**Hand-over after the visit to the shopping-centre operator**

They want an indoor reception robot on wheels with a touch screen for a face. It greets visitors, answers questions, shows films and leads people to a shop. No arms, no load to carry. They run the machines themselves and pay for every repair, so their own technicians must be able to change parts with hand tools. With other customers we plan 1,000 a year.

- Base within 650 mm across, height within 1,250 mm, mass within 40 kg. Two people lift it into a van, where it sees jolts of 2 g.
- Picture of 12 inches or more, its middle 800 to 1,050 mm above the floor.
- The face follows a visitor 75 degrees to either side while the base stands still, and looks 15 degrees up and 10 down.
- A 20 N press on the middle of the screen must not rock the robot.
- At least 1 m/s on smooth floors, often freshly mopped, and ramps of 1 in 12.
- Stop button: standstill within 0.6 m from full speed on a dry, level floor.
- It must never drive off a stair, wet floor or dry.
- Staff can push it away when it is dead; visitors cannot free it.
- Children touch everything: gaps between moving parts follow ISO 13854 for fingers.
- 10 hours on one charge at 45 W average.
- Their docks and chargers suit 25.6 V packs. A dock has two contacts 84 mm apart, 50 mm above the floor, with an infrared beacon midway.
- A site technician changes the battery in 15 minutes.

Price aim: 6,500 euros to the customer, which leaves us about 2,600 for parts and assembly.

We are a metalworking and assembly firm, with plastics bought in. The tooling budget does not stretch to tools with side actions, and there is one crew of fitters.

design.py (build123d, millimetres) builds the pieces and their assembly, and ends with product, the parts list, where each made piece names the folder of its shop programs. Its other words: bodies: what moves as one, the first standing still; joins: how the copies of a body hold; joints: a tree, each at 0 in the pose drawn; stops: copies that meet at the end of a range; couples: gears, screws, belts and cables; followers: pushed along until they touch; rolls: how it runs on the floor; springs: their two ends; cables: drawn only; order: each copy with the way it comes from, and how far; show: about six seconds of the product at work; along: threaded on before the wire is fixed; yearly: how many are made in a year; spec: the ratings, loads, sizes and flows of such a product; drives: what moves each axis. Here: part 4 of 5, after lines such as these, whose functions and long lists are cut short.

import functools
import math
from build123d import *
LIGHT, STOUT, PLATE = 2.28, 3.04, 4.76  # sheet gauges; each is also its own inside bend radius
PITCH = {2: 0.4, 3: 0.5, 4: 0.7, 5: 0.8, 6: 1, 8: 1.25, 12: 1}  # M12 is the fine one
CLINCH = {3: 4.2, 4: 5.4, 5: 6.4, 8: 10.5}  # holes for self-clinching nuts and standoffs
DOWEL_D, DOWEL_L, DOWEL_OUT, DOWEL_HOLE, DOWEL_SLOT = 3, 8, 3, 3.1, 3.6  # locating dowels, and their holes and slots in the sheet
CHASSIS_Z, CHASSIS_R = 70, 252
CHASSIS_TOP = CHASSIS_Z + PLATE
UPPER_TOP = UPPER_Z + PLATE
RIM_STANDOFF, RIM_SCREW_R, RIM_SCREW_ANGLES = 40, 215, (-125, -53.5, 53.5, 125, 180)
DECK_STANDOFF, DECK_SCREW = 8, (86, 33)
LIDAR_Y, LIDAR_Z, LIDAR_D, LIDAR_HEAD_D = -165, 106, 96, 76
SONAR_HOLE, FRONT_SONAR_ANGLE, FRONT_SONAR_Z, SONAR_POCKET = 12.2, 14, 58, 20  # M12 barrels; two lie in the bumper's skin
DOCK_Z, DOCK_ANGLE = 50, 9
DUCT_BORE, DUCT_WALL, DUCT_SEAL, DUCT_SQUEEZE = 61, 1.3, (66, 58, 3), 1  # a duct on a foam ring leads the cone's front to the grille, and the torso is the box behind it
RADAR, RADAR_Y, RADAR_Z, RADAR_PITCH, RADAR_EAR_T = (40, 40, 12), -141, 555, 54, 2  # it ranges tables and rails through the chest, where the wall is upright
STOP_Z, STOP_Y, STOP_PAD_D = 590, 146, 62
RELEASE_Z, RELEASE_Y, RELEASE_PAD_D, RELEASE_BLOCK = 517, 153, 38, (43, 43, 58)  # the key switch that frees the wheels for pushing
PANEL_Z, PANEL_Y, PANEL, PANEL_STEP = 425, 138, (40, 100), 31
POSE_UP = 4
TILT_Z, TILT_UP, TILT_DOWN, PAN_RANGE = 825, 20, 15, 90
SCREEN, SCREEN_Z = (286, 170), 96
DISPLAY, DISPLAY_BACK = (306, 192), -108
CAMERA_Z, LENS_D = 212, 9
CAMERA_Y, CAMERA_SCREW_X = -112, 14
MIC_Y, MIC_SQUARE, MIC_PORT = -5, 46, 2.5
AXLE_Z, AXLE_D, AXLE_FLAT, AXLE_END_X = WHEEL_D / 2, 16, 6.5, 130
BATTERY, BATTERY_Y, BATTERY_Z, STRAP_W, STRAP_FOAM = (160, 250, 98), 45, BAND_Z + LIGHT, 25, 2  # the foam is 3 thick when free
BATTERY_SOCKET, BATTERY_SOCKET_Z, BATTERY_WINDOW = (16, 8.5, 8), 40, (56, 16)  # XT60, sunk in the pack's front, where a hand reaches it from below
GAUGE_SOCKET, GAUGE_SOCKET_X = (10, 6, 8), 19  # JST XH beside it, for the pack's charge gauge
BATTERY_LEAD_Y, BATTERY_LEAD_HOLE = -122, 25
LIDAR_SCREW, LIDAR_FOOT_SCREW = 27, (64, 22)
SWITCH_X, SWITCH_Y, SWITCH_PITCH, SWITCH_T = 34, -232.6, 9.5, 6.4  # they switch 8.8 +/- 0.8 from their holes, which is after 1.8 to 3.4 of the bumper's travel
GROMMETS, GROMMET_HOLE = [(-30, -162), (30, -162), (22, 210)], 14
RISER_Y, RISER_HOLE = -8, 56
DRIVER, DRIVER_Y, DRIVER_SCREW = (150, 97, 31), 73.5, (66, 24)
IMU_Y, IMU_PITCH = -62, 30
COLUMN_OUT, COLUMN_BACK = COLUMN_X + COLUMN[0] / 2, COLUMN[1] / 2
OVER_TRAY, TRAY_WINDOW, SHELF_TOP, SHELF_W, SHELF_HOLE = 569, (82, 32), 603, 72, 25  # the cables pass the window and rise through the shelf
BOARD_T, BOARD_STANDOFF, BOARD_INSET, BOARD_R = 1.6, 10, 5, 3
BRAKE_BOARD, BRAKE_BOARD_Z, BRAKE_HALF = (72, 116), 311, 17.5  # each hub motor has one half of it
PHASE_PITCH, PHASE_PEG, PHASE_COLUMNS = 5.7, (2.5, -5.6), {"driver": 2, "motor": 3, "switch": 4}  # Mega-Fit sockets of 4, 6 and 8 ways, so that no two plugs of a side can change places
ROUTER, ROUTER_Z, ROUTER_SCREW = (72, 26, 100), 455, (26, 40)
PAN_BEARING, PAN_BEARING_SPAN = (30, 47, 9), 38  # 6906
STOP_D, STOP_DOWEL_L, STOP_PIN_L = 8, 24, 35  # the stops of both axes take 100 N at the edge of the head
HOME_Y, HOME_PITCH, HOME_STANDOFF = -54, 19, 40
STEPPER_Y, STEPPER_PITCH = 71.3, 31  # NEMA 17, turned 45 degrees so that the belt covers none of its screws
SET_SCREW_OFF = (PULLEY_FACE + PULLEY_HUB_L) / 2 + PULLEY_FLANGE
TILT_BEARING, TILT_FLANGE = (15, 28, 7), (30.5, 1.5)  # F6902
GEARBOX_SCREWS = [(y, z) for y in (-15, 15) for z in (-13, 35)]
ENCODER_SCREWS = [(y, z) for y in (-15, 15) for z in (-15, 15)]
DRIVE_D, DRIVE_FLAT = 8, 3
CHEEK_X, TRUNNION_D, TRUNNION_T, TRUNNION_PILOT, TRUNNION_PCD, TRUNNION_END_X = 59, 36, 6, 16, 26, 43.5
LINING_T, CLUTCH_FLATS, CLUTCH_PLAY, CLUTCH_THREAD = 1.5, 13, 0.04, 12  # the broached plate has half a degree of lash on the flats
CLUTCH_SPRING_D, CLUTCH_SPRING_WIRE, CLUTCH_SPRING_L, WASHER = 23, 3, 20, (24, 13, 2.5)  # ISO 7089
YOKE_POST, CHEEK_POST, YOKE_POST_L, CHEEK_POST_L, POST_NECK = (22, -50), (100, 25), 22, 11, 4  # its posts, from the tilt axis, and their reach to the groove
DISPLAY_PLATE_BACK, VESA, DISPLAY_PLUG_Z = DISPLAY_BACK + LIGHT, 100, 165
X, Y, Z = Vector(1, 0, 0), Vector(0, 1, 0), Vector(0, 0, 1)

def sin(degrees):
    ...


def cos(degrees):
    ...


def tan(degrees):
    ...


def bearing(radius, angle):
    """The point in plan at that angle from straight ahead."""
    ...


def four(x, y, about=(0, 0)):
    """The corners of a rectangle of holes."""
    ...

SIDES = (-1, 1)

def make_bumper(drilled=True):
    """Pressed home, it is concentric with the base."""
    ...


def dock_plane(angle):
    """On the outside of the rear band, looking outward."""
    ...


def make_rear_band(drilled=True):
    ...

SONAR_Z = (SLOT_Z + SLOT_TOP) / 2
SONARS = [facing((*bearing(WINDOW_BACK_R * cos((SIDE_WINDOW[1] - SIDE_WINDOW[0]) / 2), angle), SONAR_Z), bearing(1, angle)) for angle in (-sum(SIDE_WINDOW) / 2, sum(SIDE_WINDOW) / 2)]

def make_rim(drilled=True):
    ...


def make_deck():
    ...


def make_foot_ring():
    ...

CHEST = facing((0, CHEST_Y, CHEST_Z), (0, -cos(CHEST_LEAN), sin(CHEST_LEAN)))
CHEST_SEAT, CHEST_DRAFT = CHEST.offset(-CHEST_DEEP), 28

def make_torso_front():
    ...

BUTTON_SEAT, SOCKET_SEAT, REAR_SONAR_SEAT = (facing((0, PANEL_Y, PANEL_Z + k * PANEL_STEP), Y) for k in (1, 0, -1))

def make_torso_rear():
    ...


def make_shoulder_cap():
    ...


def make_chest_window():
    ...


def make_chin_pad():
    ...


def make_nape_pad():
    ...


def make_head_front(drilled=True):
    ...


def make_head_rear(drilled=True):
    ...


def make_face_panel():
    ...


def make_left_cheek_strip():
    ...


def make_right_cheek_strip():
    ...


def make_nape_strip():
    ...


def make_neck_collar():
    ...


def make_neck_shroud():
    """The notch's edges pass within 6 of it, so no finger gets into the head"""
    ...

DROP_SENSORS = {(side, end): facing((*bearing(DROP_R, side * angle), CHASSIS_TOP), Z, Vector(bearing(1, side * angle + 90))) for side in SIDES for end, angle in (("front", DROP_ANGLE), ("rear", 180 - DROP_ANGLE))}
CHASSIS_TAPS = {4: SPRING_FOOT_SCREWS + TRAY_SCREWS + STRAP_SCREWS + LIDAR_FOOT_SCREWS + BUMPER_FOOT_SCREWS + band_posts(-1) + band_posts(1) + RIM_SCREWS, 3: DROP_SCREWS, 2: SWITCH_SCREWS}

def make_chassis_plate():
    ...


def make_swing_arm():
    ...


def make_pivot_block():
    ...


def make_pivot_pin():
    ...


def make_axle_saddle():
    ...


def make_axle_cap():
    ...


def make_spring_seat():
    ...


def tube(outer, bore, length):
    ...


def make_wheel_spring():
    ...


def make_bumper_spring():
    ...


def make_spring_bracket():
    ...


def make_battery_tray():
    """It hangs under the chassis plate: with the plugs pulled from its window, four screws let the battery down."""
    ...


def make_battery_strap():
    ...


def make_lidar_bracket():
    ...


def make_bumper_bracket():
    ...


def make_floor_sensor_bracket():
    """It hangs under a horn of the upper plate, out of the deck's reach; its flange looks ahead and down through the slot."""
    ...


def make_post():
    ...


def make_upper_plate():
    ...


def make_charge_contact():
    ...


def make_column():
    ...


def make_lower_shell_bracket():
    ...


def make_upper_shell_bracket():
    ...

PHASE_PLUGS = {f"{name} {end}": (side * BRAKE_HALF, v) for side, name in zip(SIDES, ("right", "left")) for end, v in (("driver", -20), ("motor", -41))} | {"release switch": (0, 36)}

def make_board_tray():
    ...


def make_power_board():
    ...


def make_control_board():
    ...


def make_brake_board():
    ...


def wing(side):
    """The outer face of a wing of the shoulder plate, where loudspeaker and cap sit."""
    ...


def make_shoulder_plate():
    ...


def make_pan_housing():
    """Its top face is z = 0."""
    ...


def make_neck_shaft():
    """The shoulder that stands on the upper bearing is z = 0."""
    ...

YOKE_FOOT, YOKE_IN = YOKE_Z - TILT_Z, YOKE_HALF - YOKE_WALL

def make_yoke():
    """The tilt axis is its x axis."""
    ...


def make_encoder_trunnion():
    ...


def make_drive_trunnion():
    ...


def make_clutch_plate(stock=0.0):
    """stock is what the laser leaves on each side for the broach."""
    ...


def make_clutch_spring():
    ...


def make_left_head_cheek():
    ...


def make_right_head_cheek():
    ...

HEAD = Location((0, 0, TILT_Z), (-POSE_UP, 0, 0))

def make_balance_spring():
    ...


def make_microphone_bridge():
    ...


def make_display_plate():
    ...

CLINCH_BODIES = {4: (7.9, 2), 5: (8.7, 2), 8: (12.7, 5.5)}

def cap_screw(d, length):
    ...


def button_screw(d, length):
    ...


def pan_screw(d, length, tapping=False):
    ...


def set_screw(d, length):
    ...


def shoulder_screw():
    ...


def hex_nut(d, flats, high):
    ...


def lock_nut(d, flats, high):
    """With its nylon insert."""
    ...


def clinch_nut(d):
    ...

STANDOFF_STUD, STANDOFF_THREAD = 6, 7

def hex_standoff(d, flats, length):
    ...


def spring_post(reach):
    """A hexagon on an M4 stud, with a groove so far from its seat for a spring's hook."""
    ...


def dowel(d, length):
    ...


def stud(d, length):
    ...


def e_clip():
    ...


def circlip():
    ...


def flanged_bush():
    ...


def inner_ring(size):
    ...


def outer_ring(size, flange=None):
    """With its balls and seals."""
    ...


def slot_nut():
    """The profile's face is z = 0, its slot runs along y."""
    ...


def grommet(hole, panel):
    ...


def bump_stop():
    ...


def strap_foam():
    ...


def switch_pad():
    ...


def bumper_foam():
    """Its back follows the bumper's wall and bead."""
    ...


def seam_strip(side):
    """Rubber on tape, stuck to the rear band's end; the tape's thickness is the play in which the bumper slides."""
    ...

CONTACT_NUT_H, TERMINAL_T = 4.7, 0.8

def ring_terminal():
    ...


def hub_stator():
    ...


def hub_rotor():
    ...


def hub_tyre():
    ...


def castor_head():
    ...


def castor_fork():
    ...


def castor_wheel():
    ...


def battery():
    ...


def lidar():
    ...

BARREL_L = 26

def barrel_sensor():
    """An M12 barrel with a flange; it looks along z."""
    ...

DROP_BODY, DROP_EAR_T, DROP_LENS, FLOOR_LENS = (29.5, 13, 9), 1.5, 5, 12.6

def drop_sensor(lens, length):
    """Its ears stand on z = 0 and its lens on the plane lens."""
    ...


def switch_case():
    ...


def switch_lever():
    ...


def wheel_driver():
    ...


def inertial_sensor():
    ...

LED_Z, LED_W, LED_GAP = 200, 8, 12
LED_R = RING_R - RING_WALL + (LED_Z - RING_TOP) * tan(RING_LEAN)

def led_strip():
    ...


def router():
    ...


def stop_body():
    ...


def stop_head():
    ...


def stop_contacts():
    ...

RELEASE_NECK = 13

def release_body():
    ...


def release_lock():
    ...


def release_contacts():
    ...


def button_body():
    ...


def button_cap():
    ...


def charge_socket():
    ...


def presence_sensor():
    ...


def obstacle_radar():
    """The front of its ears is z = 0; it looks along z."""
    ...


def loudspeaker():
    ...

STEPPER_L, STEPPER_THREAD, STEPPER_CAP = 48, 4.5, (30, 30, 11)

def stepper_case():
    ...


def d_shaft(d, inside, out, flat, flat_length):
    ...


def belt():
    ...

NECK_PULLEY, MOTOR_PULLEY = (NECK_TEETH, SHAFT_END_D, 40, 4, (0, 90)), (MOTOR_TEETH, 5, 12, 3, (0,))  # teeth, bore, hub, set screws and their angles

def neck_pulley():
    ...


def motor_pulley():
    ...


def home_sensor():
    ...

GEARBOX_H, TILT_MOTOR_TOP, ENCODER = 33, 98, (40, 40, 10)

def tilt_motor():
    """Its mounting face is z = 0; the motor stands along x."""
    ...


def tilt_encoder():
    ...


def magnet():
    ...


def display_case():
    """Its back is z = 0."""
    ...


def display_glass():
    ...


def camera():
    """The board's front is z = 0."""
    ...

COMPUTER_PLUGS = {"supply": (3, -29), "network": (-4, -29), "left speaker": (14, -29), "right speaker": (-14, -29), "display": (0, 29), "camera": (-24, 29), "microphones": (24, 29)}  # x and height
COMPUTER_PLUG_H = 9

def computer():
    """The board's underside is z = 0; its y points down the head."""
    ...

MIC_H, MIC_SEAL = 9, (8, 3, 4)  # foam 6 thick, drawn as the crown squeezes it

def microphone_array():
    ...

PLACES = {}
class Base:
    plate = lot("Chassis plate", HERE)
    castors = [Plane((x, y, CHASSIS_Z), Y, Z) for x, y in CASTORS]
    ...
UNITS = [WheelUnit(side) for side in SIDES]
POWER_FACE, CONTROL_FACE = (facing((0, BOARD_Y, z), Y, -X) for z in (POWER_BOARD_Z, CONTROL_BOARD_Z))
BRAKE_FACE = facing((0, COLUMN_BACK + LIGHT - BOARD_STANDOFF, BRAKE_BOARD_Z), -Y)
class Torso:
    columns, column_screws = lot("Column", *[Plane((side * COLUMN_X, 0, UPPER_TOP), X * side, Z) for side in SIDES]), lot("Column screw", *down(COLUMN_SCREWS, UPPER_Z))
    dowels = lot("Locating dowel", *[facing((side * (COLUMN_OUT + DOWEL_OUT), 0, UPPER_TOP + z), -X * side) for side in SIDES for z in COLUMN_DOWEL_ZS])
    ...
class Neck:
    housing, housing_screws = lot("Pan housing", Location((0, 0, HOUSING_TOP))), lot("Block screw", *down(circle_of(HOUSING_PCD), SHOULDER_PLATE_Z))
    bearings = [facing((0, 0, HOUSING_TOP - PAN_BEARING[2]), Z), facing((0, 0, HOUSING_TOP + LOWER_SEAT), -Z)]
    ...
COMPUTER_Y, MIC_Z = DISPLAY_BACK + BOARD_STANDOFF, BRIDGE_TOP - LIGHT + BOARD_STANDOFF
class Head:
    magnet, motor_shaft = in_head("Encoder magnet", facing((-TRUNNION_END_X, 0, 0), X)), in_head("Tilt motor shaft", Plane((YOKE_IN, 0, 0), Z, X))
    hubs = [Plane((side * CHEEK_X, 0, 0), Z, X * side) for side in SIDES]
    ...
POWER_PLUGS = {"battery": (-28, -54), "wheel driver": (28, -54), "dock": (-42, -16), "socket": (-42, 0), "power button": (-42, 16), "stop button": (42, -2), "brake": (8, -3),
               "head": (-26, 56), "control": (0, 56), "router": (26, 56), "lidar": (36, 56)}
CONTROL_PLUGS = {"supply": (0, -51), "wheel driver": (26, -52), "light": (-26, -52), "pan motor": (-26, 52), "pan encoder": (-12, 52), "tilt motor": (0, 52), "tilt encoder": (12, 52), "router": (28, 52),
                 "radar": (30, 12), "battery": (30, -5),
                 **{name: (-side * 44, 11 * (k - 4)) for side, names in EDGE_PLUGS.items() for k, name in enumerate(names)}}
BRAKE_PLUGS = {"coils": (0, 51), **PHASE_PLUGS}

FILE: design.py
THIN_LEAD, LEAD, THICK_LEAD, MOTOR_LEAD = 2.5, 3.5, 4.5, 6  # sheathed, with all the cores of one plug
FINE_CORE, CORE, HEAVY_CORE = 1.4, 2, 4.2  # 0.35, 0.75 and 4 mm2
LOOM_Y, TRUNK_Y = 68, 84
SLACK_X, RELEASE_SLACK_X = 110, 135  # the leads of the torso's back make loops beside the boards, and are plugged in with the back held off
PAST_PLUG_X, PAST_PLUG_Z = -20, 335  # what rises in front of the brake board leaves the release switch's plug free


def cable(d, *way, finish="black rubber"):
    """A cable along straight runs with round bends; a body's name hands the corners after it to that body."""
    body, corners = "chassis", []
    for item in way:
        if isinstance(item, str):
            body = item
        else:
            corners.append((body, (HEAD * Location(item)).position if body == "head" else Vector(item)))
    runs = [(b - a).normalized() for (_, a), (_, b) in zip(corners, corners[1:])]
    through = [(*corners[0], runs[0])]
    for (body, corner), before, after in zip(corners[1:], runs, runs[1:]):
        reach = 3.5 * d * tan(before.get_angle(after) / 2)
        through += [(body, corner - before * reach, before), (body, corner + after * reach, after)] if reach > 0.5 else [(body, corner, after)]
    through.append((*corners[-1], runs[-1]))
    return {"d": d, "finish": finish, "through": [[body, [round(v, 2) for v in at], [round(v, 3) for v in way]] for body, at, way in through]}


def cores(d, start, end, *way, colours=("red", "black")):
    """Single cores side by side; start and end are the steps from the middle to the first one's terminals."""
    corners, last = [k for k, item in enumerate(way) if not isinstance(item, str)], len(colours) - 1
    beside = Vector(1, 0.5, 1) * math.copysign(0.42 * d * last, sum(start))
    steps = {k: start if k in corners[:2] else end if k in corners[-2:] else beside for k in corners}
    return [cable(d, *[tuple(Vector(item) + steps[k] * (1 - 2 * n / last)) if k in steps else item for k, item in enumerate(way)], finish=f"{colour} rubber") for n, colour in enumerate(colours)]


def plug(face, spot, y):
    """The last two corners of a cable that comes down on a board's socket from a run at y."""
    at = face.from_local_coords((*spot, BOARD_T))
    return [(at.X, y, at.Z), tuple(at)]


def power(name, y):
    return plug(POWER_FACE, POWER_PLUGS[name], y)


def control(name, y=LOOM_Y):
    return plug(CONTROL_FACE, CONTROL_PLUGS[name], y)


def brake(name, y):
    return plug(BRAKE_FACE, BRAKE_PLUGS[name], y)


def loom(name, x, y, level, rear=LOOM_Y):
    """From a lane of the riser under the board tray, up behind the boards and onto the control board."""
    socket = control(name, rear)
    return [(x, y, level), (x, rear, level), (x, rear, socket[0][2]), *socket]


def service_loop(y, z, socket):
    """From the middle of the torso's back out to the side, and in again to a board's socket."""
    x = math.copysign(SLACK_X, socket[0][0])
    return [(0, y, z), (x, y, z), (x, *socket[0][1:]), *socket]


def side_cables(side):
    """What runs to one side's wheel, sensors, charge contact and loudspeaker."""
    name, lane, over, ahead = "left" if side > 0 else "right", RISER_Y - 14, SONAR_Z, -94
    tail, inward = (SONARS[side > 0].offset(-BARREL_L - back).origin for back in (0, 22))
    front_tail, front_inward = (Base.front_seats[side > 0].offset(-BARREL_L - back).origin for back in (0, 24))
    front_drop, rear_drop = ([DROP_SENSORS[side, end].from_local_coords((0, DROP_BODY[1] / 2 + back, 5)) for back in (0, 16)] for end in ("front", "rear"))
    floor = [Base.floor_seats[side > 0].from_local_coords((-side * (DROP_BODY[0] / 2 + out), 0, 6.5)) for out in (0, 17)]
    terminal = Base.terminal_seats[side < 0]
    lug, clear = (terminal.from_local_coords((x, 0, 2.9)) for x in (17.8, 36))
    hole_x, hole_y = GROMMETS[side > 0]
    tags, under = (wing(side).from_local_coords((x, 0, -19.75)) for x in (-28.5, -45))
    socket, axle_x, driver_y, rear_lane = COMPUTER_PLUGS[f"{name} speaker"], side * (AXLE_END_X + 4), DRIVER_Y - DRIVER[1] / 2, 7 + side * 1.5
    release_y = side * 4 - 49
    return [
        cable(MOTOR_LEAD, f"{name} arm", (axle_x, -1.8, AXLE_Z), (side * 107, -1.8, AXLE_Z), "chassis", (side * 110, -8, 140), (side * 20, -8, 140), (side * 20, -8, 205), (side * BRAKE_HALF, -38, 240),
              *brake(f"{name} motor", -38)),
        cable(LEAD, f"{name} arm", (axle_x, 3.1, AXLE_Z), (side * 114, 3.1, AXLE_Z), "chassis", (side * 114, 3.1, 150), (side * 112, 55, 150), (side * DRIVER[0] / 2, 55, 150)),
        cable(MOTOR_LEAD, (side * 62, driver_y, 147), (side * 62, 0, 147), (side * 19, 0, 147), (side * 19, 0, 205), (side * 26, -46, 245), *brake(f"{name} driver", -46)),
        cable(MOTOR_LEAD, (side * 15, 116, RELEASE_Z - RELEASE_BLOCK[1] / 2), (side * 15, 116, 472 + side * 2), (RELEASE_SLACK_X, 85, 470 + side * 4),  # both sides' leads share a plug, and so pass the same column
              (RELEASE_SLACK_X, release_y, 400 + side * 6), *plug(BRAKE_FACE, (side * PHASE_PITCH, PHASE_PLUGS["release switch"][1]), release_y)),
        cable(THIN_LEAD, tail, inward, (side * 110, lane, over), (side * 16, lane, over), *loom(f"{name} side sonar", side * 16, lane, 228)),
        cable(THIN_LEAD, "bumper", front_tail, front_inward, "chassis", (hole_x + side * 1.5, hole_y + 2, FRONT_SONAR_Z), (hole_x + side * 1.5, hole_y + 2, 92), (side * 40, ahead - 2, 92), (side * 40, ahead - 2, over),
              (side * 12, -50, over), (side * 12, lane, over), *loom(f"{name} front sonar", side * 12, lane, 228)),
        cable(THIN_LEAD, *front_drop, (side * 90, -150, 84), (side * 60, ahead, 92), (side * 60, ahead, over + 4), (side * 8, -50, over + 4), (side * 8, lane, over + 4), *loom(f"{name} front drop", side * 8, lane, 228)),
        cable(THIN_LEAD, *rear_drop, (side * 70, 182, 92), (side * 70, 182, 129), (rear_lane, 20, 129), (rear_lane, 0, 129), *loom(f"{name} rear drop", rear_lane, 0, 224)),
        cable(THIN_LEAD, *floor, (side * 42, -80, 156), (side * 12, lane + 6, 156), *loom(f"{name} floor", side * 12, lane + 6, 232)),
        *cores(FINE_CORE, X * -8, -Z, (side * SWITCH_X, SWITCH_Y + 9.3, CHASSIS_Z - SWITCH_T / 2), (side * SWITCH_X, -210, CHASSIS_Z - SWITCH_T / 2), (hole_x, hole_y - 25, 56), (hole_x - side, hole_y - 1.5, 56),
               (hole_x - side, hole_y - 1.5, 88), (side * 22, ahead - 6, 86), (side * 22, ahead - 6, over + 8), (side * 4, -50, over + 8), (side * 4, lane, over + 8), *loom(f"{name} bumper", side * 4, lane, 228)),
        cable(THIN_LEAD, lug, clear, (side * 36, 184, 92), (side * 36, 184, 129), (10 + side * 1.5, 40, 129), (10 + side * 1.5, 8, 129),
              (10 + side * 1.5, 8, 196), (10 + side * 1.5, 56, 196), (10 + side * 1.5, 56, 240), (42, 58 + side * 1.5, 275), *plug(POWER_FACE, (POWER_PLUGS["dock"][0], POWER_PLUGS["dock"][1] - 2 * side), 58 + side * 1.5), finish="red rubber" if side > 0 else "black rubber"),
        *cores(FINE_CORE, Y * 2.5, X, tags, under, (side * 80, -34, 540), (side * 5, -34, 560), (side * 5, -5, 580), (side * 5, -5, SHELF_TOP), "neck", (side * 5, -5, 785), (side * 4 - 4, -8, TILT_Z),
              "head", (socket[0], -55, SCREEN_Z + socket[1]), (socket[0], COMPUTER_Y + COMPUTER_PLUG_H, SCREEN_Z + socket[1])),
    ]


def to_computer(name, y):
    x, z = COMPUTER_PLUGS[name]
    return [(x, y, SCREEN_Z + z), (x, COMPUTER_Y + COMPUTER_PLUG_H, SCREEN_Z + z)]


def middle_cables():
    """What there is one of."""
    router_y, router_top, driver_y = COLUMN_BACK - ROUTER[1] / 2, ROUTER_Z + ROUTER[2] / 2, DRIVER_Y - DRIVER[1] / 2
    dock, led_x, led_y = dock_plane(0), *bearing(LED_R - 1, 180 + LED_GAP / 2)
    gearbox_x, encoder_x, rear_hole = YOKE_IN - GEARBOX_H / 2, ENCODER[2] / 2 - YOKE_IN, GROMMETS[2]
    pack_y, loop_y = BATTERY_Y - BATTERY[1] / 2 + BATTERY_SOCKET[2], BATTERY_LEAD_Y - 48  # the loop under the plate lets the plug be pulled
    coils = [Neck.stepper_seat.from_local_coords((x, 0, 6 - STEPPER_L)) for x in (27, 42)]
    counter = [Neck.stepper_seat.from_local_coords((0, -STEPPER_CAP[1] / 2 - out, -STEPPER_L - STEPPER_CAP[2] / 2)) for out in (0, 22)]
    stop_y, out_z, in_z = STOP_Y - 39, STOP_Z - 28, STOP_Z - 46  # the stop button's loops lie over the upper shell brackets
    return [
        *[cable(HEAVY_CORE, (x, pack_y, BATTERY_SOCKET_Z), (x, pack_y - 36, BATTERY_SOCKET_Z), (x, loop_y, 24), (x, loop_y, 59), (x, BATTERY_LEAD_Y, 59), (x, BATTERY_LEAD_Y, 92), (x, -90, 92), (x, -90, 129),
                (x, -13, 129), (x, -13, 213), (x + 28, 80, 213), *plug(POWER_FACE, (POWER_PLUGS["battery"][0] - x, POWER_PLUGS["battery"][1]), 80), finish=f"{colour} rubber") for x, colour in ((-3.6, "red"), (3.6, "black"))],
        cable(THIN_LEAD, (GAUGE_SOCKET_X, pack_y, BATTERY_SOCKET_Z), (GAUGE_SOCKET_X, pack_y - 36, BATTERY_SOCKET_Z), (9, loop_y, 24), (9, loop_y, 55), (0, BATTERY_LEAD_Y - 6, 55), (0, BATTERY_LEAD_Y - 6, 96),
              (0, -94, 96), (0, -94, 133), (0, -19, 133), *loom("battery", 0, -19, 224, LOOM_Y + 6)),
        *cores(HEAVY_CORE, X * 3.6, X * 3.6, (-8, driver_y, 143), (-8, 0, 143), (-8, 0, 205), (-28, 80, 205), *power("wheel driver", 80)),
        cable(THIN_LEAD, (-3, driver_y, 150), (-3, 8, 150), (-3, 8, 196), (-3, 58, 196), (-3, 58, 360), (-26, 58, 395), *control("wheel driver", 58)),
        cable(THIN_LEAD, *power("brake", 64)[::-1], (-8, 64, 232), (-6, -22, 232), (-3, -22, BRAKE_BOARD_Z), (PAST_PLUG_X, -22, PAST_PLUG_Z), (PAST_PLUG_X, -22, BRAKE_BOARD_Z + BRAKE_PLUGS["coils"][1]), *brake("coils", -22)),
        cable(THICK_LEAD, (-4, LIDAR_Y, LIDAR_Z - 5), (-4, LIDAR_Y, 84), (-14, -130, 84), (-14, -96, 84), (-14, -96, 150), (-3, -60, 150), (-3, -28, 150), (-3, -28, BRAKE_BOARD_Z),
              (PAST_PLUG_X, -28, PAST_PLUG_Z), (PAST_PLUG_X, -28, 372), (0, router_y, 392), (0, router_y, ROUTER_Z - ROUTER[2] / 2)),
        cable(THIN_LEAD, (4, LIDAR_Y, LIDAR_Z - 5), (4, LIDAR_Y, 84), (14, -130, 84), (14, -96, 84), (14, -96, 150), (3, -60, 150), (3, -28, 150), (3, -28, 218), (-36, 74, 218), *power("lidar", 74)),
        *cores(FINE_CORE, X * -2, Z * -2, dock.offset(-BARREL_L).origin, dock.offset(-BARREL_L - 12).origin, (*rear_hole, DOCK_Z), (*rear_hole, 92), (22, 184, 108), (22, 184, 129), (3, 40, 129), (3, 8, 129),
              *loom("dock receiver", 3, 8, 200, LOOM_Y + 6), colours=("red", "black", "yellow")),
        cable(THIN_LEAD, (7, IMU_Y, UPPER_TOP + 9), *loom("inertial", 7, IMU_Y, 220, LOOM_Y + 6)),
        *cores(FINE_CORE, Z * 2, X, (led_x, led_y, LED_Z), (3, led_y - 3, LED_Z), (20, 92, 235), (22, 92, 300), (26, 58, 395), *control("light", 58)),
        cable(THICK_LEAD, *power("control", 52)[::-1], *control("supply", 52)),
        *cores(CORE, X * 4.75, Z * 2.75, BUTTON_SEAT.offset(-37).origin, *service_loop(90, PANEL_Z + PANEL_STEP, power("power button", 60))),
        *cores(CORE, Z * -4, Z * -2.5, SOCKET_SEAT.offset(-18.5).origin, *service_loop(100, PANEL_Z, power("socket", LOOM_Y))),
        cable(THIN_LEAD, REAR_SONAR_SEAT.offset(-BARREL_L).origin, *service_loop(89, PANEL_Z - PANEL_STEP, control("rear sonar"))),
        *[cable(FINE_CORE, *start, (x, y, out_z), (far, y, out_z), (far, y, in_z), (6 * x, y, in_z), *plug(face, (u, v + step), y), finish=f"{colour} rubber")  # one contact goes to each board
          for x, far, face, (u, v), pitch in ((-5, -SLACK_X, POWER_FACE, POWER_PLUGS["stop button"], 2.5), (5, SLACK_X, CONTROL_FACE, CONTROL_PLUGS["stop button"], 2.5))
          for start, y, step, colour in (([(x, stop_y, STOP_Z - 19)], stop_y, -pitch / 2, "black"),
                                         ([(x, stop_y, STOP_Z + 19), (x, stop_y, STOP_Z + 26), (x, stop_y - 13, STOP_Z + 26)], stop_y - 13, pitch / 2, "red"))],
        cable(THIN_LEAD, *power("router", TRUNK_Y)[::-1], (-26, TRUNK_Y, OVER_TRAY), (-26, router_y, OVER_TRAY), (-26, router_y, router_top)),
        cable(LEAD, *control("router", 50)[::-1], (-20, 50, OVER_TRAY - 8), (-16, router_y, OVER_TRAY - 8), (-16, router_y, router_top)),
        cable(LEAD, *coils, (44, 104, 645), (40, 104, 600), (26, 74, 560), *control("pan motor", 74)),
        cable(THIN_LEAD, *counter, (-44, 104, 645), (-40, 100, 600), (12, 74, 550), *control("pan encoder", 74)),
        cable(THIN_LEAD, (0, HOME_Y - 6, Neck.home_z + 5), (0, -72, Neck.home_z + 5), (-33, -72, OVER_TRAY + 10), (-33, 58, OVER_TRAY + 10), (-44, 58, 555), *control("home", 58)),
        cable(THIN_LEAD, CHEST_SEAT.offset(-10).origin, CHEST_SEAT.offset(-40).origin, (-36, -60, OVER_TRAY + 4), (-36, LOOM_Y, OVER_TRAY + 4), (-44, LOOM_Y, 545), *control("presence")),
        cable(LEAD, (0, RADAR_Y + RADAR_EAR_T, RADAR_Z), (0, RADAR_Y + 30, RADAR_Z), (-30, -60, OVER_TRAY - 3), (-30, 64, OVER_TRAY - 3), *control("radar", 64)),
        cable(THICK_LEAD, *power("head", TRUNK_Y)[::-1], (26, TRUNK_Y, OVER_TRAY + 8), (0, 6.5, OVER_TRAY + 8), (0, 6.5, SHELF_TOP), "neck", (0, 6.5, 785), (2, 4, TILT_Z), "head", *to_computer("supply", -50)),
        cable(THICK_LEAD, (0, router_y, router_top), (0, router_y, 520), (0, -1, 570), (0, -1, SHELF_TOP), "neck", (0, -1, 785), (-5, 0, TILT_Z), "head", *to_computer("network", -50)),
        *cores(FINE_CORE, X * 1.25, Y * 10.4, *control("tilt motor", 56)[::-1], (6, 56, OVER_TRAY), (6, 3, OVER_TRAY), (6, 3, SHELF_TOP), "neck", (6, 3, 780), (gearbox_x, 34, 800), (gearbox_x, 36, TILT_Z + TILT_MOTOR_TOP + 14),
              (gearbox_x, 0, TILT_Z + TILT_MOTOR_TOP + 14), (gearbox_x, 0, TILT_Z + TILT_MOTOR_TOP)),
        cable(LEAD, *control("tilt encoder", 56)[::-1], (-9, 56, OVER_TRAY), (-6, 3, OVER_TRAY), (-6, 3, SHELF_TOP), "neck", (-6, 3, 775), (encoder_x, 0, 788), (encoder_x, 0, TILT_Z - ENCODER[0] / 2)),
        cable(THICK_LEAD, "head", (0, DISPLAY_BACK + 6, DISPLAY_PLUG_Z), (0, -66, DISPLAY_PLUG_Z), *to_computer("display", -66)),
        cable(THIN_LEAD, "head", (0, CAMERA_Y + 6, CAMERA_Z), (0, -72, CAMERA_Z), *to_computer("camera", -72)),
        cable(THIN_LEAD, "head", (0, MIC_Y, MIC_Z - 5), (0, MIC_Y, 215), (24, -66, 170), *to_computer("microphones", -66)),
    ]


# ---------------------------------------------------------------- order of assembly
def place_of(copy):
    piece, _, number = copy.rpartition("-")
    return PLACES[piece][int(number) - 1]


def put(copies, way, travel=60):
    return {"put": copies, "from": [round(v, 5) for v in way], "travel": travel}


def fit(copies, travel=30, sense=1):
    """Steps for copies that come in along their own z axis, from its positive end unless sense is -1."""
    ways = {}
    for copy in copies:
        ways.setdefault(tuple(round(sense * v, 5) + 0 for v in place_of(copy).z_axis.direction), []).append(copy)
    return [put(group, way, travel) for way, group in ways.items()]


def first(copies):
    return {"put": copies}


def aside(name, steps, way, travel):
    """A group that is built on the bench and then put in."""
    return [{"group": name, "steps": steps}, put([f"@{name}"], way, travel)]


FACE_WAY, CROWN_WAY = Vector(0, -cos(POSE_UP), sin(POSE_UP)), Vector(0, sin(POSE_UP), cos(POSE_UP))


def wheel_steps(unit):
    out = X * unit.side
    block = [first(unit.block), *fit(unit.bushes, 15), *fit(unit.dowels, 15, -1)]
    arm = [first(unit.arm), *fit(unit.nuts, 10), put(unit.seat, Z), *fit(unit.seat_screw), *aside(f"{unit.name} pivot", block, Z, 50), put(unit.pin, out), put(unit.clips, Z, 25),
           put(unit.saddle, Z), put(unit.stator + unit.rotor + unit.tyre, Z, 140), put(unit.cap, Z), *fit(unit.screws, 50)]
    bracket = [first(unit.bracket), put(unit.top_seat, -Z), *fit(unit.top_screw)]
    return [*aside(f"{unit.name} wheel unit", arm, -Z, 140), *fit(unit.block_screws), put(unit.spring, Z, 100), *aside(f"{unit.name} spring bracket", bracket, Z, 70),
            *fit(unit.foot_screws)]  # with the arm hanging, the free spring holds the bracket 3 off the plate, and its screws reach 7


def base_steps():
    band = [first(Base.band), *[put([strip], X * side, 30) for strip, side in zip(Base.seam_strips, SIDES)], *fit(Base.contacts + Base.receiver, 35), *fit(Base.contact_nuts + Base.receiver_nut), *fit(Base.terminals, 20), *fit(Base.terminal_nuts)]
    bumper = [first(Base.bumper), *fit(Base.pads), put(Base.cushion, -Y), *fit(Base.front_sonars, 35), *fit(Base.front_nuts)]
    upper = [first(Base.upper), put(Base.riser, Z, 15), put(Base.driver, -Z), *fit(Base.driver_screws), put(Base.imu, Z), *fit(Base.imu_screws), *fit(Base.deck_standoffs),
             put(Base.floor_brackets, -Z), *fit(Base.floor_foot_screws), *fit(Base.floor_sensors), *fit(Base.floor_screws), put(Torso.columns, Z), *fit(Torso.column_screws), *fit(Torso.dowels, 15, -1)]
    return [first(Base.plate), *fit(Base.castor_nuts, 10), put(Base.grommets, Z, 15), put(Base.bump_stops, -Z),
            *[put(list(castor), -Z, 40) for castor in zip(Base.castor_heads, Base.castor_forks, Base.castor_wheels)],
            put(Base.posts, Z), *fit(Base.post_screws), *wheel_steps(UNITS[0]), *wheel_steps(UNITS[1]),
            put(Base.drop_sensors, Z), *fit(Base.drop_screws),
            *[put(list(switch), -Z) for switch in zip(Base.switches, Base.levers)], *fit(Base.switch_screws),
            *aside("bumper bracket", [first(Base.bumper_bracket), *fit(Base.studs, 25, -1)], -Z, 80), *fit(Base.bumper_foot_screws), *fit(Base.bumper_springs, 45),
            {"group": "bumper", "steps": bumper}, {"put": ["@bumper"], "path": [[0, -8, 0], [0, 0, -110]]},  # it rises ahead of the free springs, and is then pushed back onto them
            *fit(Base.bumper_screws, 70), *aside("rear band", band, -Z, 110), *fit(Base.band_screws, 70),
            *aside("lidar", [first(Base.lidar_bracket), put(Base.lidar, Z), *fit(Base.lidar_screws, 45)], Z, 100), *fit(Base.lidar_foot_screws),
            *aside("strap", [first(Base.strap), put(Base.foam, -Z)], Z, 100), *fit(Base.strap_screws, 60),
            *fit(Base.rim_standoffs), *aside("rim", [first(Base.rim), *fit(Base.sonars, 70), *fit(Base.sonar_nuts)], Z, 90), *fit(Base.rim_screws),
            *aside("upper frame", upper, Z, 50), *fit(Base.upper_screws), put(Base.deck, Z, 530),
            *aside("foot ring", [first(Base.ring), put(Base.leds, Z)], Z, 480), *fit(Base.deck_screws, 60)]


def torso_steps():
    brackets = [step for k, (bracket, nut) in enumerate(zip(Torso.lower_brackets + Torso.upper_brackets, Torso.bracket_nuts))
                for step in aside(f"shell bracket {k + 1}", [first([bracket]), *fit([nut], 10)], X * SIDES[k % 2], 60)]
    tray = [first(Torso.tray), *fit(Torso.standoffs, 15, -1), put(Torso.grommet, Z, 15), put(Torso.router, -Y), *fit(Torso.router_screws), *fit(Torso.boards, 60), *fit(Torso.board_screws)]
    spindle = [first(Neck.housing), *[step for rings in zip(Neck.outer_rings, Neck.inner_rings) for step in fit(list(rings), 20)], *fit(Neck.dowels, 20),
               *aside("shaft", [first(Neck.shaft), *fit(Neck.pin, 20)], Z, 90), *fit(Neck.circlip, 45)]
    shoulders = [first(Torso.plate), *fit(Torso.speakers, 45), *fit(Torso.speaker_screws), *fit(Torso.speaker_seals), *fit(Torso.caps, 40), *fit(Torso.cap_screws, 20),
                 *aside("spindle", spindle, Z, 50), *fit(Neck.housing_screws, 45), put(Neck.pulley, -Z, 40), *fit(Neck.pulley_screws, 20),
                 put(Neck.stepper + Neck.stepper_shaft, Z), put(Neck.motor_pulley, -Z, 40), *fit(Neck.motor_pulley_screw, 20),
                 {"put": Neck.belt, "in_place": "wound"},  # looped over the large pulley and then, with the motor slid in, over the small one
                 *fit(Neck.stepper_screws, 35), *fit(Neck.home_standoffs), put(Neck.home, -Y, 30), *fit(Neck.home_screws)]
    return [put(Torso.side_nuts[:4] + Torso.rear_nuts[:2], Z, 400), put(Torso.side_nuts[4:] + Torso.rear_nuts[2:], Z, 130), *brackets, *fit(Torso.side_screws),
            {"group": "board tray", "steps": tray}, {"put": ["@board tray"], "path": [[0, 40, 0], [0, 0, 420]]}, *fit(Torso.rear_screws),
            *aside("shoulders", shoulders, Z, 140), *fit(Torso.plate_screws)]


def head_steps():
    yoke = [first(Neck.yoke), *[step for rings in zip(Neck.tilt_outer, Neck.tilt_inner) for step in fit(list(rings), 15)], *fit(Neck.tilt_stops, 20), *fit(Neck.post),
            put(Neck.shroud, -Z), put(Neck.collar, -Z), *fit(Neck.collar_screws, 60)]
    nuts = [Head.rear_nuts[:2] + Head.post_nut, Head.rear_nuts[2:]]
    linings = [[], [put(Head.linings[:1], -X, 10), put(Head.linings[1:], X, 30)]]
    cheeks = [step for k, side in enumerate(SIDES) for step in aside(f"head cheek {k + 1}", [first([Head.cheeks[k]]), *fit(nuts[k], 10), *linings[k]], X * side, 60)]
    bridge = [first(Head.bridge), *fit(Head.bridge_nuts, 10), *fit(Head.mic_standoffs, 15, -1), *fit(Head.mics), *fit(Head.mic_screws + Head.mic_seals)]
    screen = [first(Head.plate), *fit(Head.plate_nuts, 10), *fit(Head.standoffs, 15, -1), *fit(Head.display), *fit(Head.display_screws), *fit(Head.computer), *fit(Head.computer_screws)]
    face = [first(Head.front), put(Head.chin_pad, -FACE_WAY, 130), *fit(Head.panel), *fit(Head.camera, 130, -1), *fit(Head.camera_screws, 130), *aside("screen", screen, -FACE_WAY, 140), *fit(Head.front_screws, 130),
            put(Head.strips[:1], FACE_WAY - X, 30), put(Head.strips[1:], FACE_WAY + X, 30)]
    return [*aside("yoke", yoke, Z, 70), *fit(Neck.yoke_screws, 120),
            {"put": Neck.motor + Head.motor_shaft, "path": [[-17, 0, 0], [0, 0, 80]]}, *fit(Neck.motor_screws),
            {"put": Neck.encoder, "path": [[4, 0, 0], [0, 0, 130]]}, *fit(Neck.encoder_screws),
            *aside("encoder trunnion", [first(Head.trunnions[:1]), *fit(Head.magnet, 10)], -X, 30), *fit(Head.trunnions[1:]),
            *cheeks, *fit(Head.trunnion_screws), *[step for copy in Head.clutch for step in fit([copy], 50)],
            *fit(Head.post), put(Neck.spring, -X), *aside("microphones", bridge, CROWN_WAY, 60), *fit(Head.bridge_screws),
            *aside("face", face, FACE_WAY, 170), *fit(Head.cheek_screws, 150),
            *aside("back of the head", [first(Head.rear), put(Head.nape_pad, FACE_WAY, 140), put(Head.nape, -FACE_WAY, 170)], -FACE_WAY, 180), *fit(Head.rear_screws)]


def shell_steps():
    window = [first(Torso.window), *fit(Torso.presence, 20, -1)]
    rear = [first(Torso.rear), put(Torso.stop + Torso.stop_head, Y), put(Torso.button + Torso.button_cap, Y), put(Torso.release + Torso.release_lock, Y), *fit(Torso.socket + Torso.sonar, 60),
            *fit(Torso.panel_nuts + Torso.release_nut, 155), put(Torso.stop_contacts + Torso.release_contacts, -Y, 145)]
    return [*aside("chest", [first(Torso.front), *aside("window", window, CHEST.z_dir, 30), put(Torso.radar, Y, 170), *fit(Torso.radar_screws, 170)], -Y, 200), *fit(Torso.front_screws, 30),
            *aside("back", rear, Y, 200), *fit(Torso.shell_screws, 45)]


def battery_steps():
    return [*aside("battery", [first(Base.tray), put(Base.battery, Z)], -Z, 130), *fit(Base.tray_screws, 70)]


def copies(name, piece):
    return [place * piece for place in PLACES[name]]


if __name__ == "__main__":
    assembly = Compound(children=[
        *copies("Bumper", make_bumper()),  # Bumper
        *copies("Rear band", make_rear_band()),  # Rear band
        *copies("Rim", make_rim()),  # Rim
        *copies("Deck", make_deck()),  # Deck
        *copies("Foot ring", make_foot_ring()),  # Foot ring
        *copies("Torso front", make_torso_front()),  # Torso front
        *copies("Torso rear", make_torso_rear()),  # Torso rear
        *copies("Shoulder cap", make_shoulder_cap()),  # Shoulder cap
        *copies("Chest window", make_chest_window()),  # Chest window
        *copies("Neck collar", make_neck_collar()),  # Neck collar
        *copies("Neck shroud", make_neck_shroud()),  # Neck shroud
        *copies("Head front", make_head_front()),  # Head front
        *copies("Head rear", make_head_rear()),  # Head rear
        *copies("Chin pad", make_chin_pad()),  # Chin pad
        *copies("Nape pad", make_nape_pad()),  # Nape pad
        *copies("Face panel", make_face_panel()),  # Face panel
        *copies("Chassis plate", make_chassis_plate()),  # Chassis plate
        *copies("Swing arm", make_swing_arm()),  # Swing arm
        *copies("Axle cap", make_axle_cap()),  # Axle cap
        *copies("Spring bracket", make_spring_bracket()),  # Spring bracket
        *copies("Battery tray", make_battery_tray()),  # Battery tray
        *copies("Battery strap", make_battery_strap()),  # Battery strap
        *copies("Lidar bracket", make_lidar_bracket()),  # Lidar bracket
        *copies("Bumper bracket", make_bumper_bracket()),  # Bumper bracket
        *copies("Floor sensor bracket", make_floor_sensor_bracket()),  # Floor sensor bracket
        *copies("Lower shell bracket", make_lower_shell_bracket()),  # Lower shell bracket
        *copies("Upper shell bracket", make_upper_shell_bracket()),  # Upper shell bracket
        *copies("Shoulder plate", make_shoulder_plate()),  # Shoulder plate
        *copies("Clutch plate", make_clutch_plate()),  # Clutch plate
        *copies("Encoder trunnion", make_encoder_trunnion()),  # Encoder trunnion
        *copies("Drive trunnion", make_drive_trunnion()),  # Drive trunnion
        *copies("Upper plate", make_upper_plate()),  # Upper plate
        *copies("Board tray", make_board_tray()),  # Board tray
        *copies("Left head cheek", make_left_head_cheek()),  # Left head cheek
        *copies("Right head cheek", make_right_head_cheek()),  # Right head cheek
        *copies("Microphone bridge", make_microphone_bridge()),  # Microphone bridge
        *copies("Display plate", make_display_plate()),  # Display plate
        *copies("Column", make_column()),  # Column
        *copies("Yoke", make_yoke()),  # Yoke
        *copies("Pivot block", make_pivot_block()),  # Pivot block
        *copies("Axle saddle", make_axle_saddle()),  # Axle saddle
        *copies("Pan housing", make_pan_housing()),  # Pan housing
        *copies("Neck shaft", make_neck_shaft()),  # Neck shaft
        *copies("Spring seat", make_spring_seat()),  # Spring seat
        *copies("Post", make_post()),  # Post
        *copies("Pivot pin", make_pivot_pin()),  # Pivot pin
        *copies("Charge contact", make_charge_contact()),  # Charge contact
        *copies("Wheel spring", make_wheel_spring()),  # Wheel spring
        *copies("Bumper spring", make_bumper_spring()),  # Bumper spring
        *copies("Balance spring", make_balance_spring()),  # Balance spring
        *copies("Clutch spring", make_clutch_spring()),  # Clutch spring
        *copies("Power board", make_power_board()),  # Power board
        *copies("Control board", make_control_board()),  # Control board
        *copies("Brake board", make_brake_board()),  # Brake board
        *copies("Hub motor stator", hub_stator()),  # Hub motor stator

        *copies("Hub motor rotor", hub_rotor()),  # Hub motor rotor
        *copies("Hub motor tyre", hub_tyre()),  # Hub motor tyre
        *copies("Castor head", castor_head()),  # Castor head
        *copies("Castor fork", castor_fork()),  # Castor fork
        *copies("Castor wheel", castor_wheel()),  # Castor wheel
        *copies("Battery", battery()),  # Battery
        *copies("Lidar", lidar()),  # Lidar
        *copies("Wheel driver", wheel_driver()),  # Wheel driver
        *copies("Inertial sensor", inertial_sensor()),  # Inertial sensor
        *copies("Drop sensor", drop_sensor(-Plane.XY, DROP_LENS)),  # Drop sensor
        *copies("Floor sensor", drop_sensor(Plane.XY.offset(DROP_BODY[2]), FLOOR_LENS)),  # Floor sensor
        *copies("Ultrasonic sensor", barrel_sensor()),  # Ultrasonic sensor
        *copies("Dock receiver", barrel_sensor()),  # Dock receiver
        *copies("Barrel nut", hex_nut(12, 14, 4)),  # Barrel nut
        *copies("Bumper switch", switch_case()),  # Bumper switch
        *copies("Bumper switch lever", switch_lever()),  # Bumper switch lever
        *copies("Switch pad", switch_pad()),  # Switch pad
        *copies("Bumper foam", bumper_foam()),  # Bumper foam
        *copies("Right seam strip", seam_strip(-1)),  # Right seam strip
        *copies("Left seam strip", seam_strip(1)),  # Left seam strip
        *copies("LED strip", led_strip()),  # LED strip
        *copies("Router", router()),  # Router
        *copies("Stop button", stop_body()),  # Stop button
        *copies("Stop button head", stop_head()),  # Stop button head
        *copies("Stop button nut", hex_nut(22, 27, 6)),  # Stop button nut
        *copies("Stop button contacts", stop_contacts()),  # Stop button contacts
        *copies("Release switch", release_body()),  # Release switch
        *copies("Release switch lock", release_lock()),  # Release switch lock
        *copies("Release switch nut", hex_nut(22, 27, 5)),  # Release switch nut
        *copies("Release switch contacts", release_contacts()),  # Release switch contacts
        *copies("Power button", button_body()),  # Power button
        *copies("Power button cap", button_cap()),  # Power button cap
        *copies("Power button nut", hex_nut(19, 22, 3)),  # Power button nut
        *copies("Charge socket", charge_socket()),  # Charge socket
        *copies("Presence sensor", presence_sensor()),  # Presence sensor
        *copies("Obstacle radar", obstacle_radar()),  # Obstacle radar
        *copies("Loudspeaker", loudspeaker()),  # Loudspeaker
        *copies("Speaker seal", tube(*DUCT_SEAL)),  # Speaker seal
        *copies("Pan motor", stepper_case()),  # Pan motor
        *copies("Pan motor shaft", d_shaft(5, 43.9, 24, 2, 15)),  # Pan motor shaft
        *copies("Neck pulley", neck_pulley()),  # Neck pulley
        *copies("Motor pulley", motor_pulley()),  # Motor pulley
        *copies("Pan belt", belt()),  # Pan belt
        *copies("Home sensor", home_sensor()),  # Home sensor
        *copies("Pan bearing outer ring", outer_ring(PAN_BEARING)),  # Pan bearing outer ring
        *copies("Pan bearing inner ring", inner_ring(PAN_BEARING)),  # Pan bearing inner ring
        *copies("Tilt bearing outer ring", outer_ring(TILT_BEARING, TILT_FLANGE)),  # Tilt bearing outer ring
        *copies("Tilt bearing inner ring", inner_ring(TILT_BEARING)),  # Tilt bearing inner ring
        *copies("Clutch lining", tube(TRUNNION_D, TRUNNION_PILOT + 0.5, LINING_T)),  # Clutch lining
        *copies("Tilt motor", tilt_motor()),  # Tilt motor
        *copies("Tilt motor shaft", d_shaft(DRIVE_D, 29.9, 15, DRIVE_FLAT, 12)),  # Tilt motor shaft
        *copies("Tilt encoder", tilt_encoder()),  # Tilt encoder
        *copies("Encoder magnet", magnet()),  # Encoder magnet
        *copies("Yoke spring post", spring_post(YOKE_POST_L)),  # Yoke spring post
        *copies("Cheek spring post", spring_post(CHEEK_POST_L)),  # Cheek spring post
        *copies("Display", display_case()),  # Display
        *copies("Display glass", display_glass()),  # Display glass
        *copies("Camera", camera()),  # Camera
        *copies("Computer", computer()),  # Computer
        *copies("Microphone array", microphone_array()),  # Microphone array
        *copies("Microphone seal", tube(*MIC_SEAL)),  # Microphone seal
        *copies("Left cheek strip", make_left_cheek_strip()),  # Left cheek strip
        *copies("Right cheek strip", make_right_cheek_strip()),  # Right cheek strip
        *copies("Nape strip", make_nape_strip()),  # Nape strip
        *copies("Strap foam", strap_foam()),  # Strap foam
        *copies("Plate grommet", grommet(GROMMET_HOLE, PLATE)),  # Plate grommet
        *copies("Battery grommet", grommet(BATTERY_LEAD_HOLE, PLATE)),  # Battery grommet
        *copies("Riser grommet", grommet(RISER_HOLE, PLATE)),  # Riser grommet
        *copies("Shelf grommet", grommet(SHELF_HOLE, LIGHT)),  # Shelf grommet
        *copies("Pivot bush", flanged_bush()),  # Pivot bush
        *copies("Shaft circlip", circlip()),  # Shaft circlip
        *copies("Ring terminal", ring_terminal()),  # Ring terminal
        *copies("Slot nut", slot_nut()),  # Slot nut
        *copies("Bumper screw", shoulder_screw()),  # Bumper screw
        *copies("Rim standoff", hex_standoff(4, 7, RIM_STANDOFF)),  # Rim standoff
        *copies("Deck standoff", hex_standoff(4, 7, DECK_STANDOFF)),  # Deck standoff
        *copies("Home standoff", hex_standoff(3, 5.5, HOME_STANDOFF)),  # Home standoff
        *copies("Frame screw", cap_screw(6, 16)),  # Frame screw
        *copies("Column screw", cap_screw(5, 16)),  # Column screw
        *copies("Block screw", cap_screw(5, 12)),  # Block screw
        *copies("Axle screw", cap_screw(5, 45)),  # Axle screw
        *copies("Yoke screw", cap_screw(4, 16)),  # Yoke screw
        *copies("Gearbox screw", cap_screw(4, 10)),  # Gearbox screw
        *copies("Switch screw", cap_screw(2, 10)),  # Switch screw
        *copies("Bracket screw", button_screw(5, 8)),  # Bracket screw
        *copies("Cover screw", button_screw(4, 10)),  # Cover screw
        *copies("Short screw", button_screw(4, 8)),  # Short screw
        *copies("Board screw", pan_screw(3, 6)),  # Board screw
        *copies("Shell screw", pan_screw(4.2, 13, tapping=True)),  # Shell screw
        *copies("Shoulder cap screw", pan_screw(3.5, 13, tapping=True)),  # Shoulder cap screw
        *copies("Camera screw", pan_screw(2.2, 6.5, tapping=True)),  # Camera screw
        *copies("Neck pulley screw", set_screw(4, 6)),  # Neck pulley screw
        *copies("Motor pulley screw", set_screw(3, 4)),  # Motor pulley screw
        *copies("Castor nut", clinch_nut(8)),  # Castor nut
        *copies("Contact nut", hex_nut(5, 8, CONTACT_NUT_H)),  # Contact nut
        *copies("Arm nut", clinch_nut(5)),  # Arm nut
        *copies("Shell nut", clinch_nut(4)),  # Shell nut
        *copies("Board standoff", tube(CLINCH[3], 3, BOARD_STANDOFF)),  # Board standoff
        *copies("Spring stud", stud(5, 16)),  # Spring stud
        *copies("Clutch washer", tube(*WASHER)),  # Clutch washer
        *copies("Clutch nut", lock_nut(CLUTCH_THREAD, 18, 10.8)),  # Clutch nut
        *copies("Stop dowel", dowel(STOP_D, STOP_DOWEL_L)),  # Stop dowel
        *copies("Stop pin", dowel(STOP_D, STOP_PIN_L)),  # Stop pin
        *copies("Locating dowel", dowel(DOWEL_D, DOWEL_L)),  # Locating dowel
        *copies("Pin clip", e_clip()),  # Pin clip
        *copies("Bump stop", bump_stop()),  # Bump stop
    ])


def made(name, material, finish, **more):
    return {name: {"folder": name.lower().replace(" ", "_"), "material": material, "finish": finish, **more}}


def bought(name, material, finish, grams, *threads, **more):
    return {"bought": name, "material": material, "finish": finish, "grams": grams, **({"threads": list(threads)} if threads else {}), **more}


def thread(male, d, start, end, pitch=None):
    return {"male": male, "d": d, "pitch": pitch or PITCH[d], "from": list(start), "to": list(end)}


def holes(d, spots, start, end):
    return [thread(False, d, (x, y, start), (x, y, end)) for x, y in spots]


def standoff(d, flats, length):
    return bought(f"brass hexagon spacer M{d} x {length} with a {STANDOFF_STUD} mm stud", "brass", "brass", round(0.007 * flats**2 * length, 1),
                  thread(True, d, (0, 0, 0), (0, 0, -STANDOFF_STUD)), thread(False, d, (0, 0, length), (0, 0, length - STANDOFF_THREAD)))


def set_holes(teeth, bore, hub, screw, angles):
    return [thread(False, screw, *[(r * cos(angle), r * sin(angle), -SET_SCREW_OFF) for r in (bore / 2, hub / 2)]) for angle in angles]


STEEL, SHEET_ALLOY, BAR_ALLOY, PROFILE_ALLOY = "mild steel S235", "aluminium 5052-H32", "aluminium 6061-T6", "aluminium 6063-T6"
WHITE, BLACK, ZINC, ALUMINIUM = "white plastic", "black plastic", "zinc steel", "aluminium"
HUB_MOTOR = "brushless hub motor 24 V 150 W, 125 x 46, 3.5 N m, with sealed bearings, Hall sensors and 1024-line encoder"
CASTOR = "swivel castor, stem 50 x 18, M8 x 15, 40 kg"
STEPPER = "NEMA stepper motor 17, 42 x 48, D shaft 5, 0.55 N m, with a socket and a 5 V absolute encoder, RS-485, on its back"
WORM_MOTOR = "self-locking worm gear motor 58 x 40, 24 V, 10 rpm, 7 N m at 1.2 A and half that in steady use, D shaft 8"
STOP_BUTTON = "latching emergency stop switch for a 22 mm hole, red mushroom 40, two NC contacts"
KEY_SWITCH = "key-operated rotary cam switch for a 22 mm hole, on-off, 6 poles, 20 A"
PUSH_BUTTON = "latching stainless power switch for a 19 mm hole, 36 V 5 A"
MICROSWITCH = "lever microswitch 20 x 10 x 6.4, 5 A, with solder tags"
TOUCH_DISPLAY = "touch display 13.3 inch, 12 V 8 W, open frame, VESA 100"
PAN_BALL_BEARING, TILT_BALL_BEARING = "ball bearing 6906-2RS, 30 x 47 x 9", "flanged ball bearing F6902-ZZ, 15 x 28 x 7"
TRIM_TAPE = "self-adhesive trim tape 6 x 1, black PVC"

pieces = {
    **made("Bumper", "ABS", BLACK), **made("Rear band", "ABS", BLACK), **made("Rim", "ABS", WHITE), **made("Deck", "ABS", WHITE), **made("Foot ring", "PC", "#58b8f0 plastic"),
    **made("Torso front", "ABS", WHITE), **made("Torso rear", "ABS", WHITE), **made("Shoulder cap", "ABS", BLACK), **made("Chest window", "PC", WHITE), **made("Neck collar", "ABS", BLACK),
    **made("Neck shroud", "ABS", WHITE), **made("Head front", "ABS", WHITE), **made("Head rear", "ABS", WHITE), **made("Face panel", "acrylic", "#0a0a0c plastic"),
    **made("Chin pad", "TPU", WHITE), **made("Nape pad", "TPU", WHITE),
    **made("Chassis plate", STEEL, ZINC, threads=[hole for d, spots in CHASSIS_TAPS.items() for hole in holes(d, spots, CHASSIS_Z, CHASSIS_TOP)]),
    **made("Swing arm", STEEL, ZINC), **made("Axle cap", STEEL, ZINC), **made("Spring bracket", STEEL, ZINC), **made("Battery tray", STEEL, ZINC), **made("Battery strap", STEEL, ZINC),
    **made("Lidar bracket", STEEL, ZINC), **made("Bumper bracket", STEEL, ZINC), **made("Lower shell bracket", STEEL, ZINC), **made("Upper shell bracket", STEEL, ZINC), **made("Shoulder plate", STEEL, ZINC),
    **made("Floor sensor bracket", STEEL, ZINC), **made("Clutch plate", STEEL, "blackened steel"), **made("Encoder trunnion", BAR_ALLOY, ALUMINIUM), **made("Drive trunnion", "steel C45", "blackened steel"),
    **made("Upper plate", SHEET_ALLOY, ALUMINIUM), **made("Board tray", SHEET_ALLOY, ALUMINIUM), **made("Left head cheek", SHEET_ALLOY, ALUMINIUM), **made("Right head cheek", SHEET_ALLOY, ALUMINIUM),
    **made("Microphone bridge", SHEET_ALLOY, ALUMINIUM), **made("Display plate", SHEET_ALLOY, ALUMINIUM),
    **made("Column", PROFILE_ALLOY, ALUMINIUM), **made("Yoke", PROFILE_ALLOY, ALUMINIUM), **made("Pivot block", BAR_ALLOY, ALUMINIUM), **made("Axle saddle", BAR_ALLOY, ALUMINIUM),
    **made("Pan housing", BAR_ALLOY, ALUMINIUM), **made("Neck shaft", BAR_ALLOY, ALUMINIUM), **made("Spring seat", BAR_ALLOY, ALUMINIUM),
    **made("Post", "free-cutting steel 11SMnPb30", "blackened steel"), **made("Pivot pin", "stainless steel 303", "stainless steel"), **made("Charge contact", "brass C360", "nickel"),
    **made("Wheel spring", "spring steel", "blackened steel"), **made("Bumper spring", "spring steel", "blackened steel"), **made("Balance spring", "spring steel", "blackened steel"),
    **made("Clutch spring", "spring steel", "blackened steel"),
    **made("Power board", "FR4", "green"), **made("Control board", "FR4", "green"), **made("Brake board", "FR4", "green"),
    "Hub motor stator": bought(HUB_MOTOR, "steel", "steel", 1200), "Hub motor rotor": bought(HUB_MOTOR, "aluminium", "black paint", 850), "Hub motor tyre": bought(HUB_MOTOR, "rubber", "black rubber", 200),
    "Castor head": bought(CASTOR, ZINC, ZINC, 34, thread(True, 8, (0, 0, 0), (0, 0, 15))), "Castor fork": bought(CASTOR, ZINC, ZINC, 57), "Castor wheel": bought(CASTOR, "rubber", "grey", 32),
    "Battery": bought("LiFePO4 battery pack 25.6 V 20 Ah, 30 A, with protection board, thermistor and coulomb-counting gauge on isolated RS-485, XT60 socket", "ABS", "#2a4f8f plastic", 5400),
    "Lidar": bought("2D lidar 12 V 3 W, 25 m, Ethernet, under a fixed window", "PC", BLACK, 230, *holes(3, four(LIDAR_SCREW, LIDAR_SCREW), 0, 6)),
    "Wheel driver": bought("two-channel hub motor driver 24 V, 2 x 15 A peak, RS-485, with an enable input", "aluminium", "black paint", 450, *holes(4, four(*DRIVER_SCREW), 0, -7)),
    "Inertial sensor": bought("inertial sensor 5 V, six axes, RS-485", "aluminium", "black paint", 12),
    "Drop sensor": bought("infrared distance sensor 5 V, 4 to 30 cm", "ABS", BLACK, 4), "Floor sensor": bought("infrared distance sensor 5 V, 20 to 150 cm", "ABS", BLACK, 5),
    "Castor nut": bought("self-clinching nut M8 for a 10.5 hole", ZINC, ZINC, 3.5, thread(False, 8, (0, 0, CLINCH_BODIES[8][1]), (0, 0, -0.9))),
    "Ultrasonic sensor": bought("ultrasonic sensor 5 V, 2 m, M12 barrel, RS-485", "PBT", BLACK, 8, thread(True, 12, (0, 0, 0), (0, 0, -BARREL_L), 1)),
    "Dock receiver": bought("infrared beacon receiver 5 V, M12 barrel", "PBT", BLACK, 7, thread(True, 12, (0, 0, 0), (0, 0, -BARREL_L), 1)),
    "Barrel nut": bought("panel nut M12 x 1, 14 across flats", "brass", "nickel", 2, thread(False, 12, (0, 0, 0), (0, 0, 4), 1)),
    "Bumper switch": bought(MICROSWITCH, "PBT", BLACK, 1.6), "Bumper switch lever": bought(MICROSWITCH, "stainless steel 301", "stainless steel", 0.15),
    "LED strip": bought("self-adhesive LED strip 24 V 3 W, blue, 8 wide", "silicone", "#bfe4ff plastic", 12),
    "Router": bought("router 12 V 4 W with Wi-Fi, Ethernet and serial port", "steel", "dark grey paint", 180, *[thread(False, 3, (x, 0, z), (x, -6, z)) for x, z in four(*ROUTER_SCREW)]),
    "Stop button": bought(STOP_BUTTON, "PA6", "yellow plastic", 14, thread(True, 22, (0, 0, 0), (0, 0, -13), 1.5)), "Stop button head": bought(STOP_BUTTON, "PA6", "red plastic", 14),
    "Stop button nut": bought(STOP_BUTTON, "PA6", "grey plastic", 4, thread(False, 22, (0, 0, 0), (0, 0, 6), 1.5)), "Stop button contacts": bought(STOP_BUTTON, "PA6", "grey plastic", 28),
    "Release switch": bought(KEY_SWITCH, "PA6", BLACK, 10, thread(True, 22, (0, 0, 0), (0, 0, -RELEASE_NECK), 1.5)), "Release switch lock": bought(KEY_SWITCH, "brass", "nickel", 19),
    "Release switch nut": bought(KEY_SWITCH, "PA6", "grey plastic", 2, thread(False, 22, (0, 0, 0), (0, 0, 5), 1.5)), "Release switch contacts": bought(KEY_SWITCH, "PA6", "grey plastic", 110),
    "Power button": bought(PUSH_BUTTON, "stainless steel 304", "stainless steel", 22, thread(True, 19, (0, 0, 0), (0, 0, -16), 1)), "Power button cap": bought(PUSH_BUTTON, "stainless steel 304", "stainless steel", 3.6),
    "Power button nut": bought(PUSH_BUTTON, "brass", "nickel", 4, thread(False, 19, (0, 0, 0), (0, 0, 3), 1)),
    "Charge socket": bought("DC barrel socket, panel 5.5 x 2.5, M12, 30 V 5 A", "PA6", BLACK, 2.6, thread(True, 12, (0, 0, 0), (0, 0, -14), 1)),
    "Presence sensor": bought("radar presence sensor 5 V, 24 GHz, self-adhesive", "ABS", BLACK, 3),
    "Obstacle radar": bought("ranging radar sensor 60 GHz, 9 to 36 V 1.5 W, 0.1 to 4 m, 120 x 120 degrees, RS-485", "ABS", BLACK, 30),
    "Loudspeaker": bought("loudspeaker 4 ohm 5 W, 66 mm square frame", ZINC, "black paint", 138),
    "Speaker seal": bought("self-adhesive foam ring 66 x 58, 3 thick, squeezed to 2", "foam", "black foam", 0.2),
    "Pan motor": bought(STEPPER, "laminated steel", "black paint", 380, *holes(3, four(STEPPER_PITCH / 2, STEPPER_PITCH / 2), 0, -STEPPER_THREAD)), "Pan motor shaft": bought(STEPPER, "stainless steel 303", "ground steel", 9),
    "Neck pulley": bought("flanged HTD 3M timing pulley, 64 teeth, bore 28", "aluminium 6061", ALUMINIUM, 85, *set_holes(*NECK_PULLEY)),
    "Motor pulley": bought("flanged HTD 3M timing pulley, 16 teeth, bore 5", "aluminium 6061", ALUMINIUM, 6.6, *set_holes(*MOTOR_PULLEY)),
    "Pan belt": bought("timing belt round-tooth 3 mm, 9 wide, endless, 270 long, 90 teeth", "rubber", "black rubber", 6),
    "Home sensor": bought("slotted optical sensor 5 V, gap 10", "PC", BLACK, 3),
    "Pan bearing outer ring": bought(PAN_BALL_BEARING, "bearing steel", "steel", 30), "Pan bearing inner ring": bought(PAN_BALL_BEARING, "bearing steel", "steel", 18),
    "Tilt bearing outer ring": bought(TILT_BALL_BEARING, "bearing steel", "steel", 13), "Tilt bearing inner ring": bought(TILT_BALL_BEARING, "bearing steel", "steel", 6),
    "Clutch lining": bought("friction washer 36 x 16.5 x 1.5, dry lining", "phenolic", "#5a4632 plastic", 2),
    "Tilt motor": bought(WORM_MOTOR, "zinc alloy", "zinc alloy", 390, *holes(4, [(z, y) for y, z in GEARBOX_SCREWS], 0, -6)), "Tilt motor shaft": bought(WORM_MOTOR, "steel", "ground steel", 18),
    "Tilt encoder": bought("bearingless magnetic absolute encoder 5 V, 12 bit, RS-485, 40 mm square, spigot 13", "aluminium", "black paint", 30, *holes(4, ENCODER_SCREWS, 0, -6)),
    "Encoder magnet": bought("disc magnet 6 x 2.5, magnetised across", "neodymium", "nickel", 0.5),
    **{name: bought(f"post for a tension spring, M4, groove at {reach}", ZINC, ZINC, grams, thread(True, 4, (0, 0, 0), (0, 0, -STANDOFF_STUD)))
       for name, reach, grams in (("Yoke spring post", YOKE_POST_L, 8), ("Cheek spring post", CHEEK_POST_L, 4.5))},
    "Display": bought(TOUCH_DISPLAY, "steel", "black paint", 620, *holes(4, four(VESA / 2, VESA / 2), 0, 7)), "Display glass": bought(TOUCH_DISPLAY, "glass", "#a9c6dc plastic", 280),
    "Camera": bought("USB camera module 5 V, 2 megapixels", "FR4", "#1c2a48 plastic", 6),
    "Computer": bought("interface computer 12 V 10 W, 2 GB, with heat sink and 2 x 5 W amplifier", "FR4", "dark grey paint", 140),
    "Microphone array": bought("USB array of four microphones, 5 V", "FR4", "dark grey paint", 22),
    "Microphone seal": bought("self-adhesive foam ring 8 x 3, 6 thick, squeezed to 4", "foam", "black foam", 0.05),
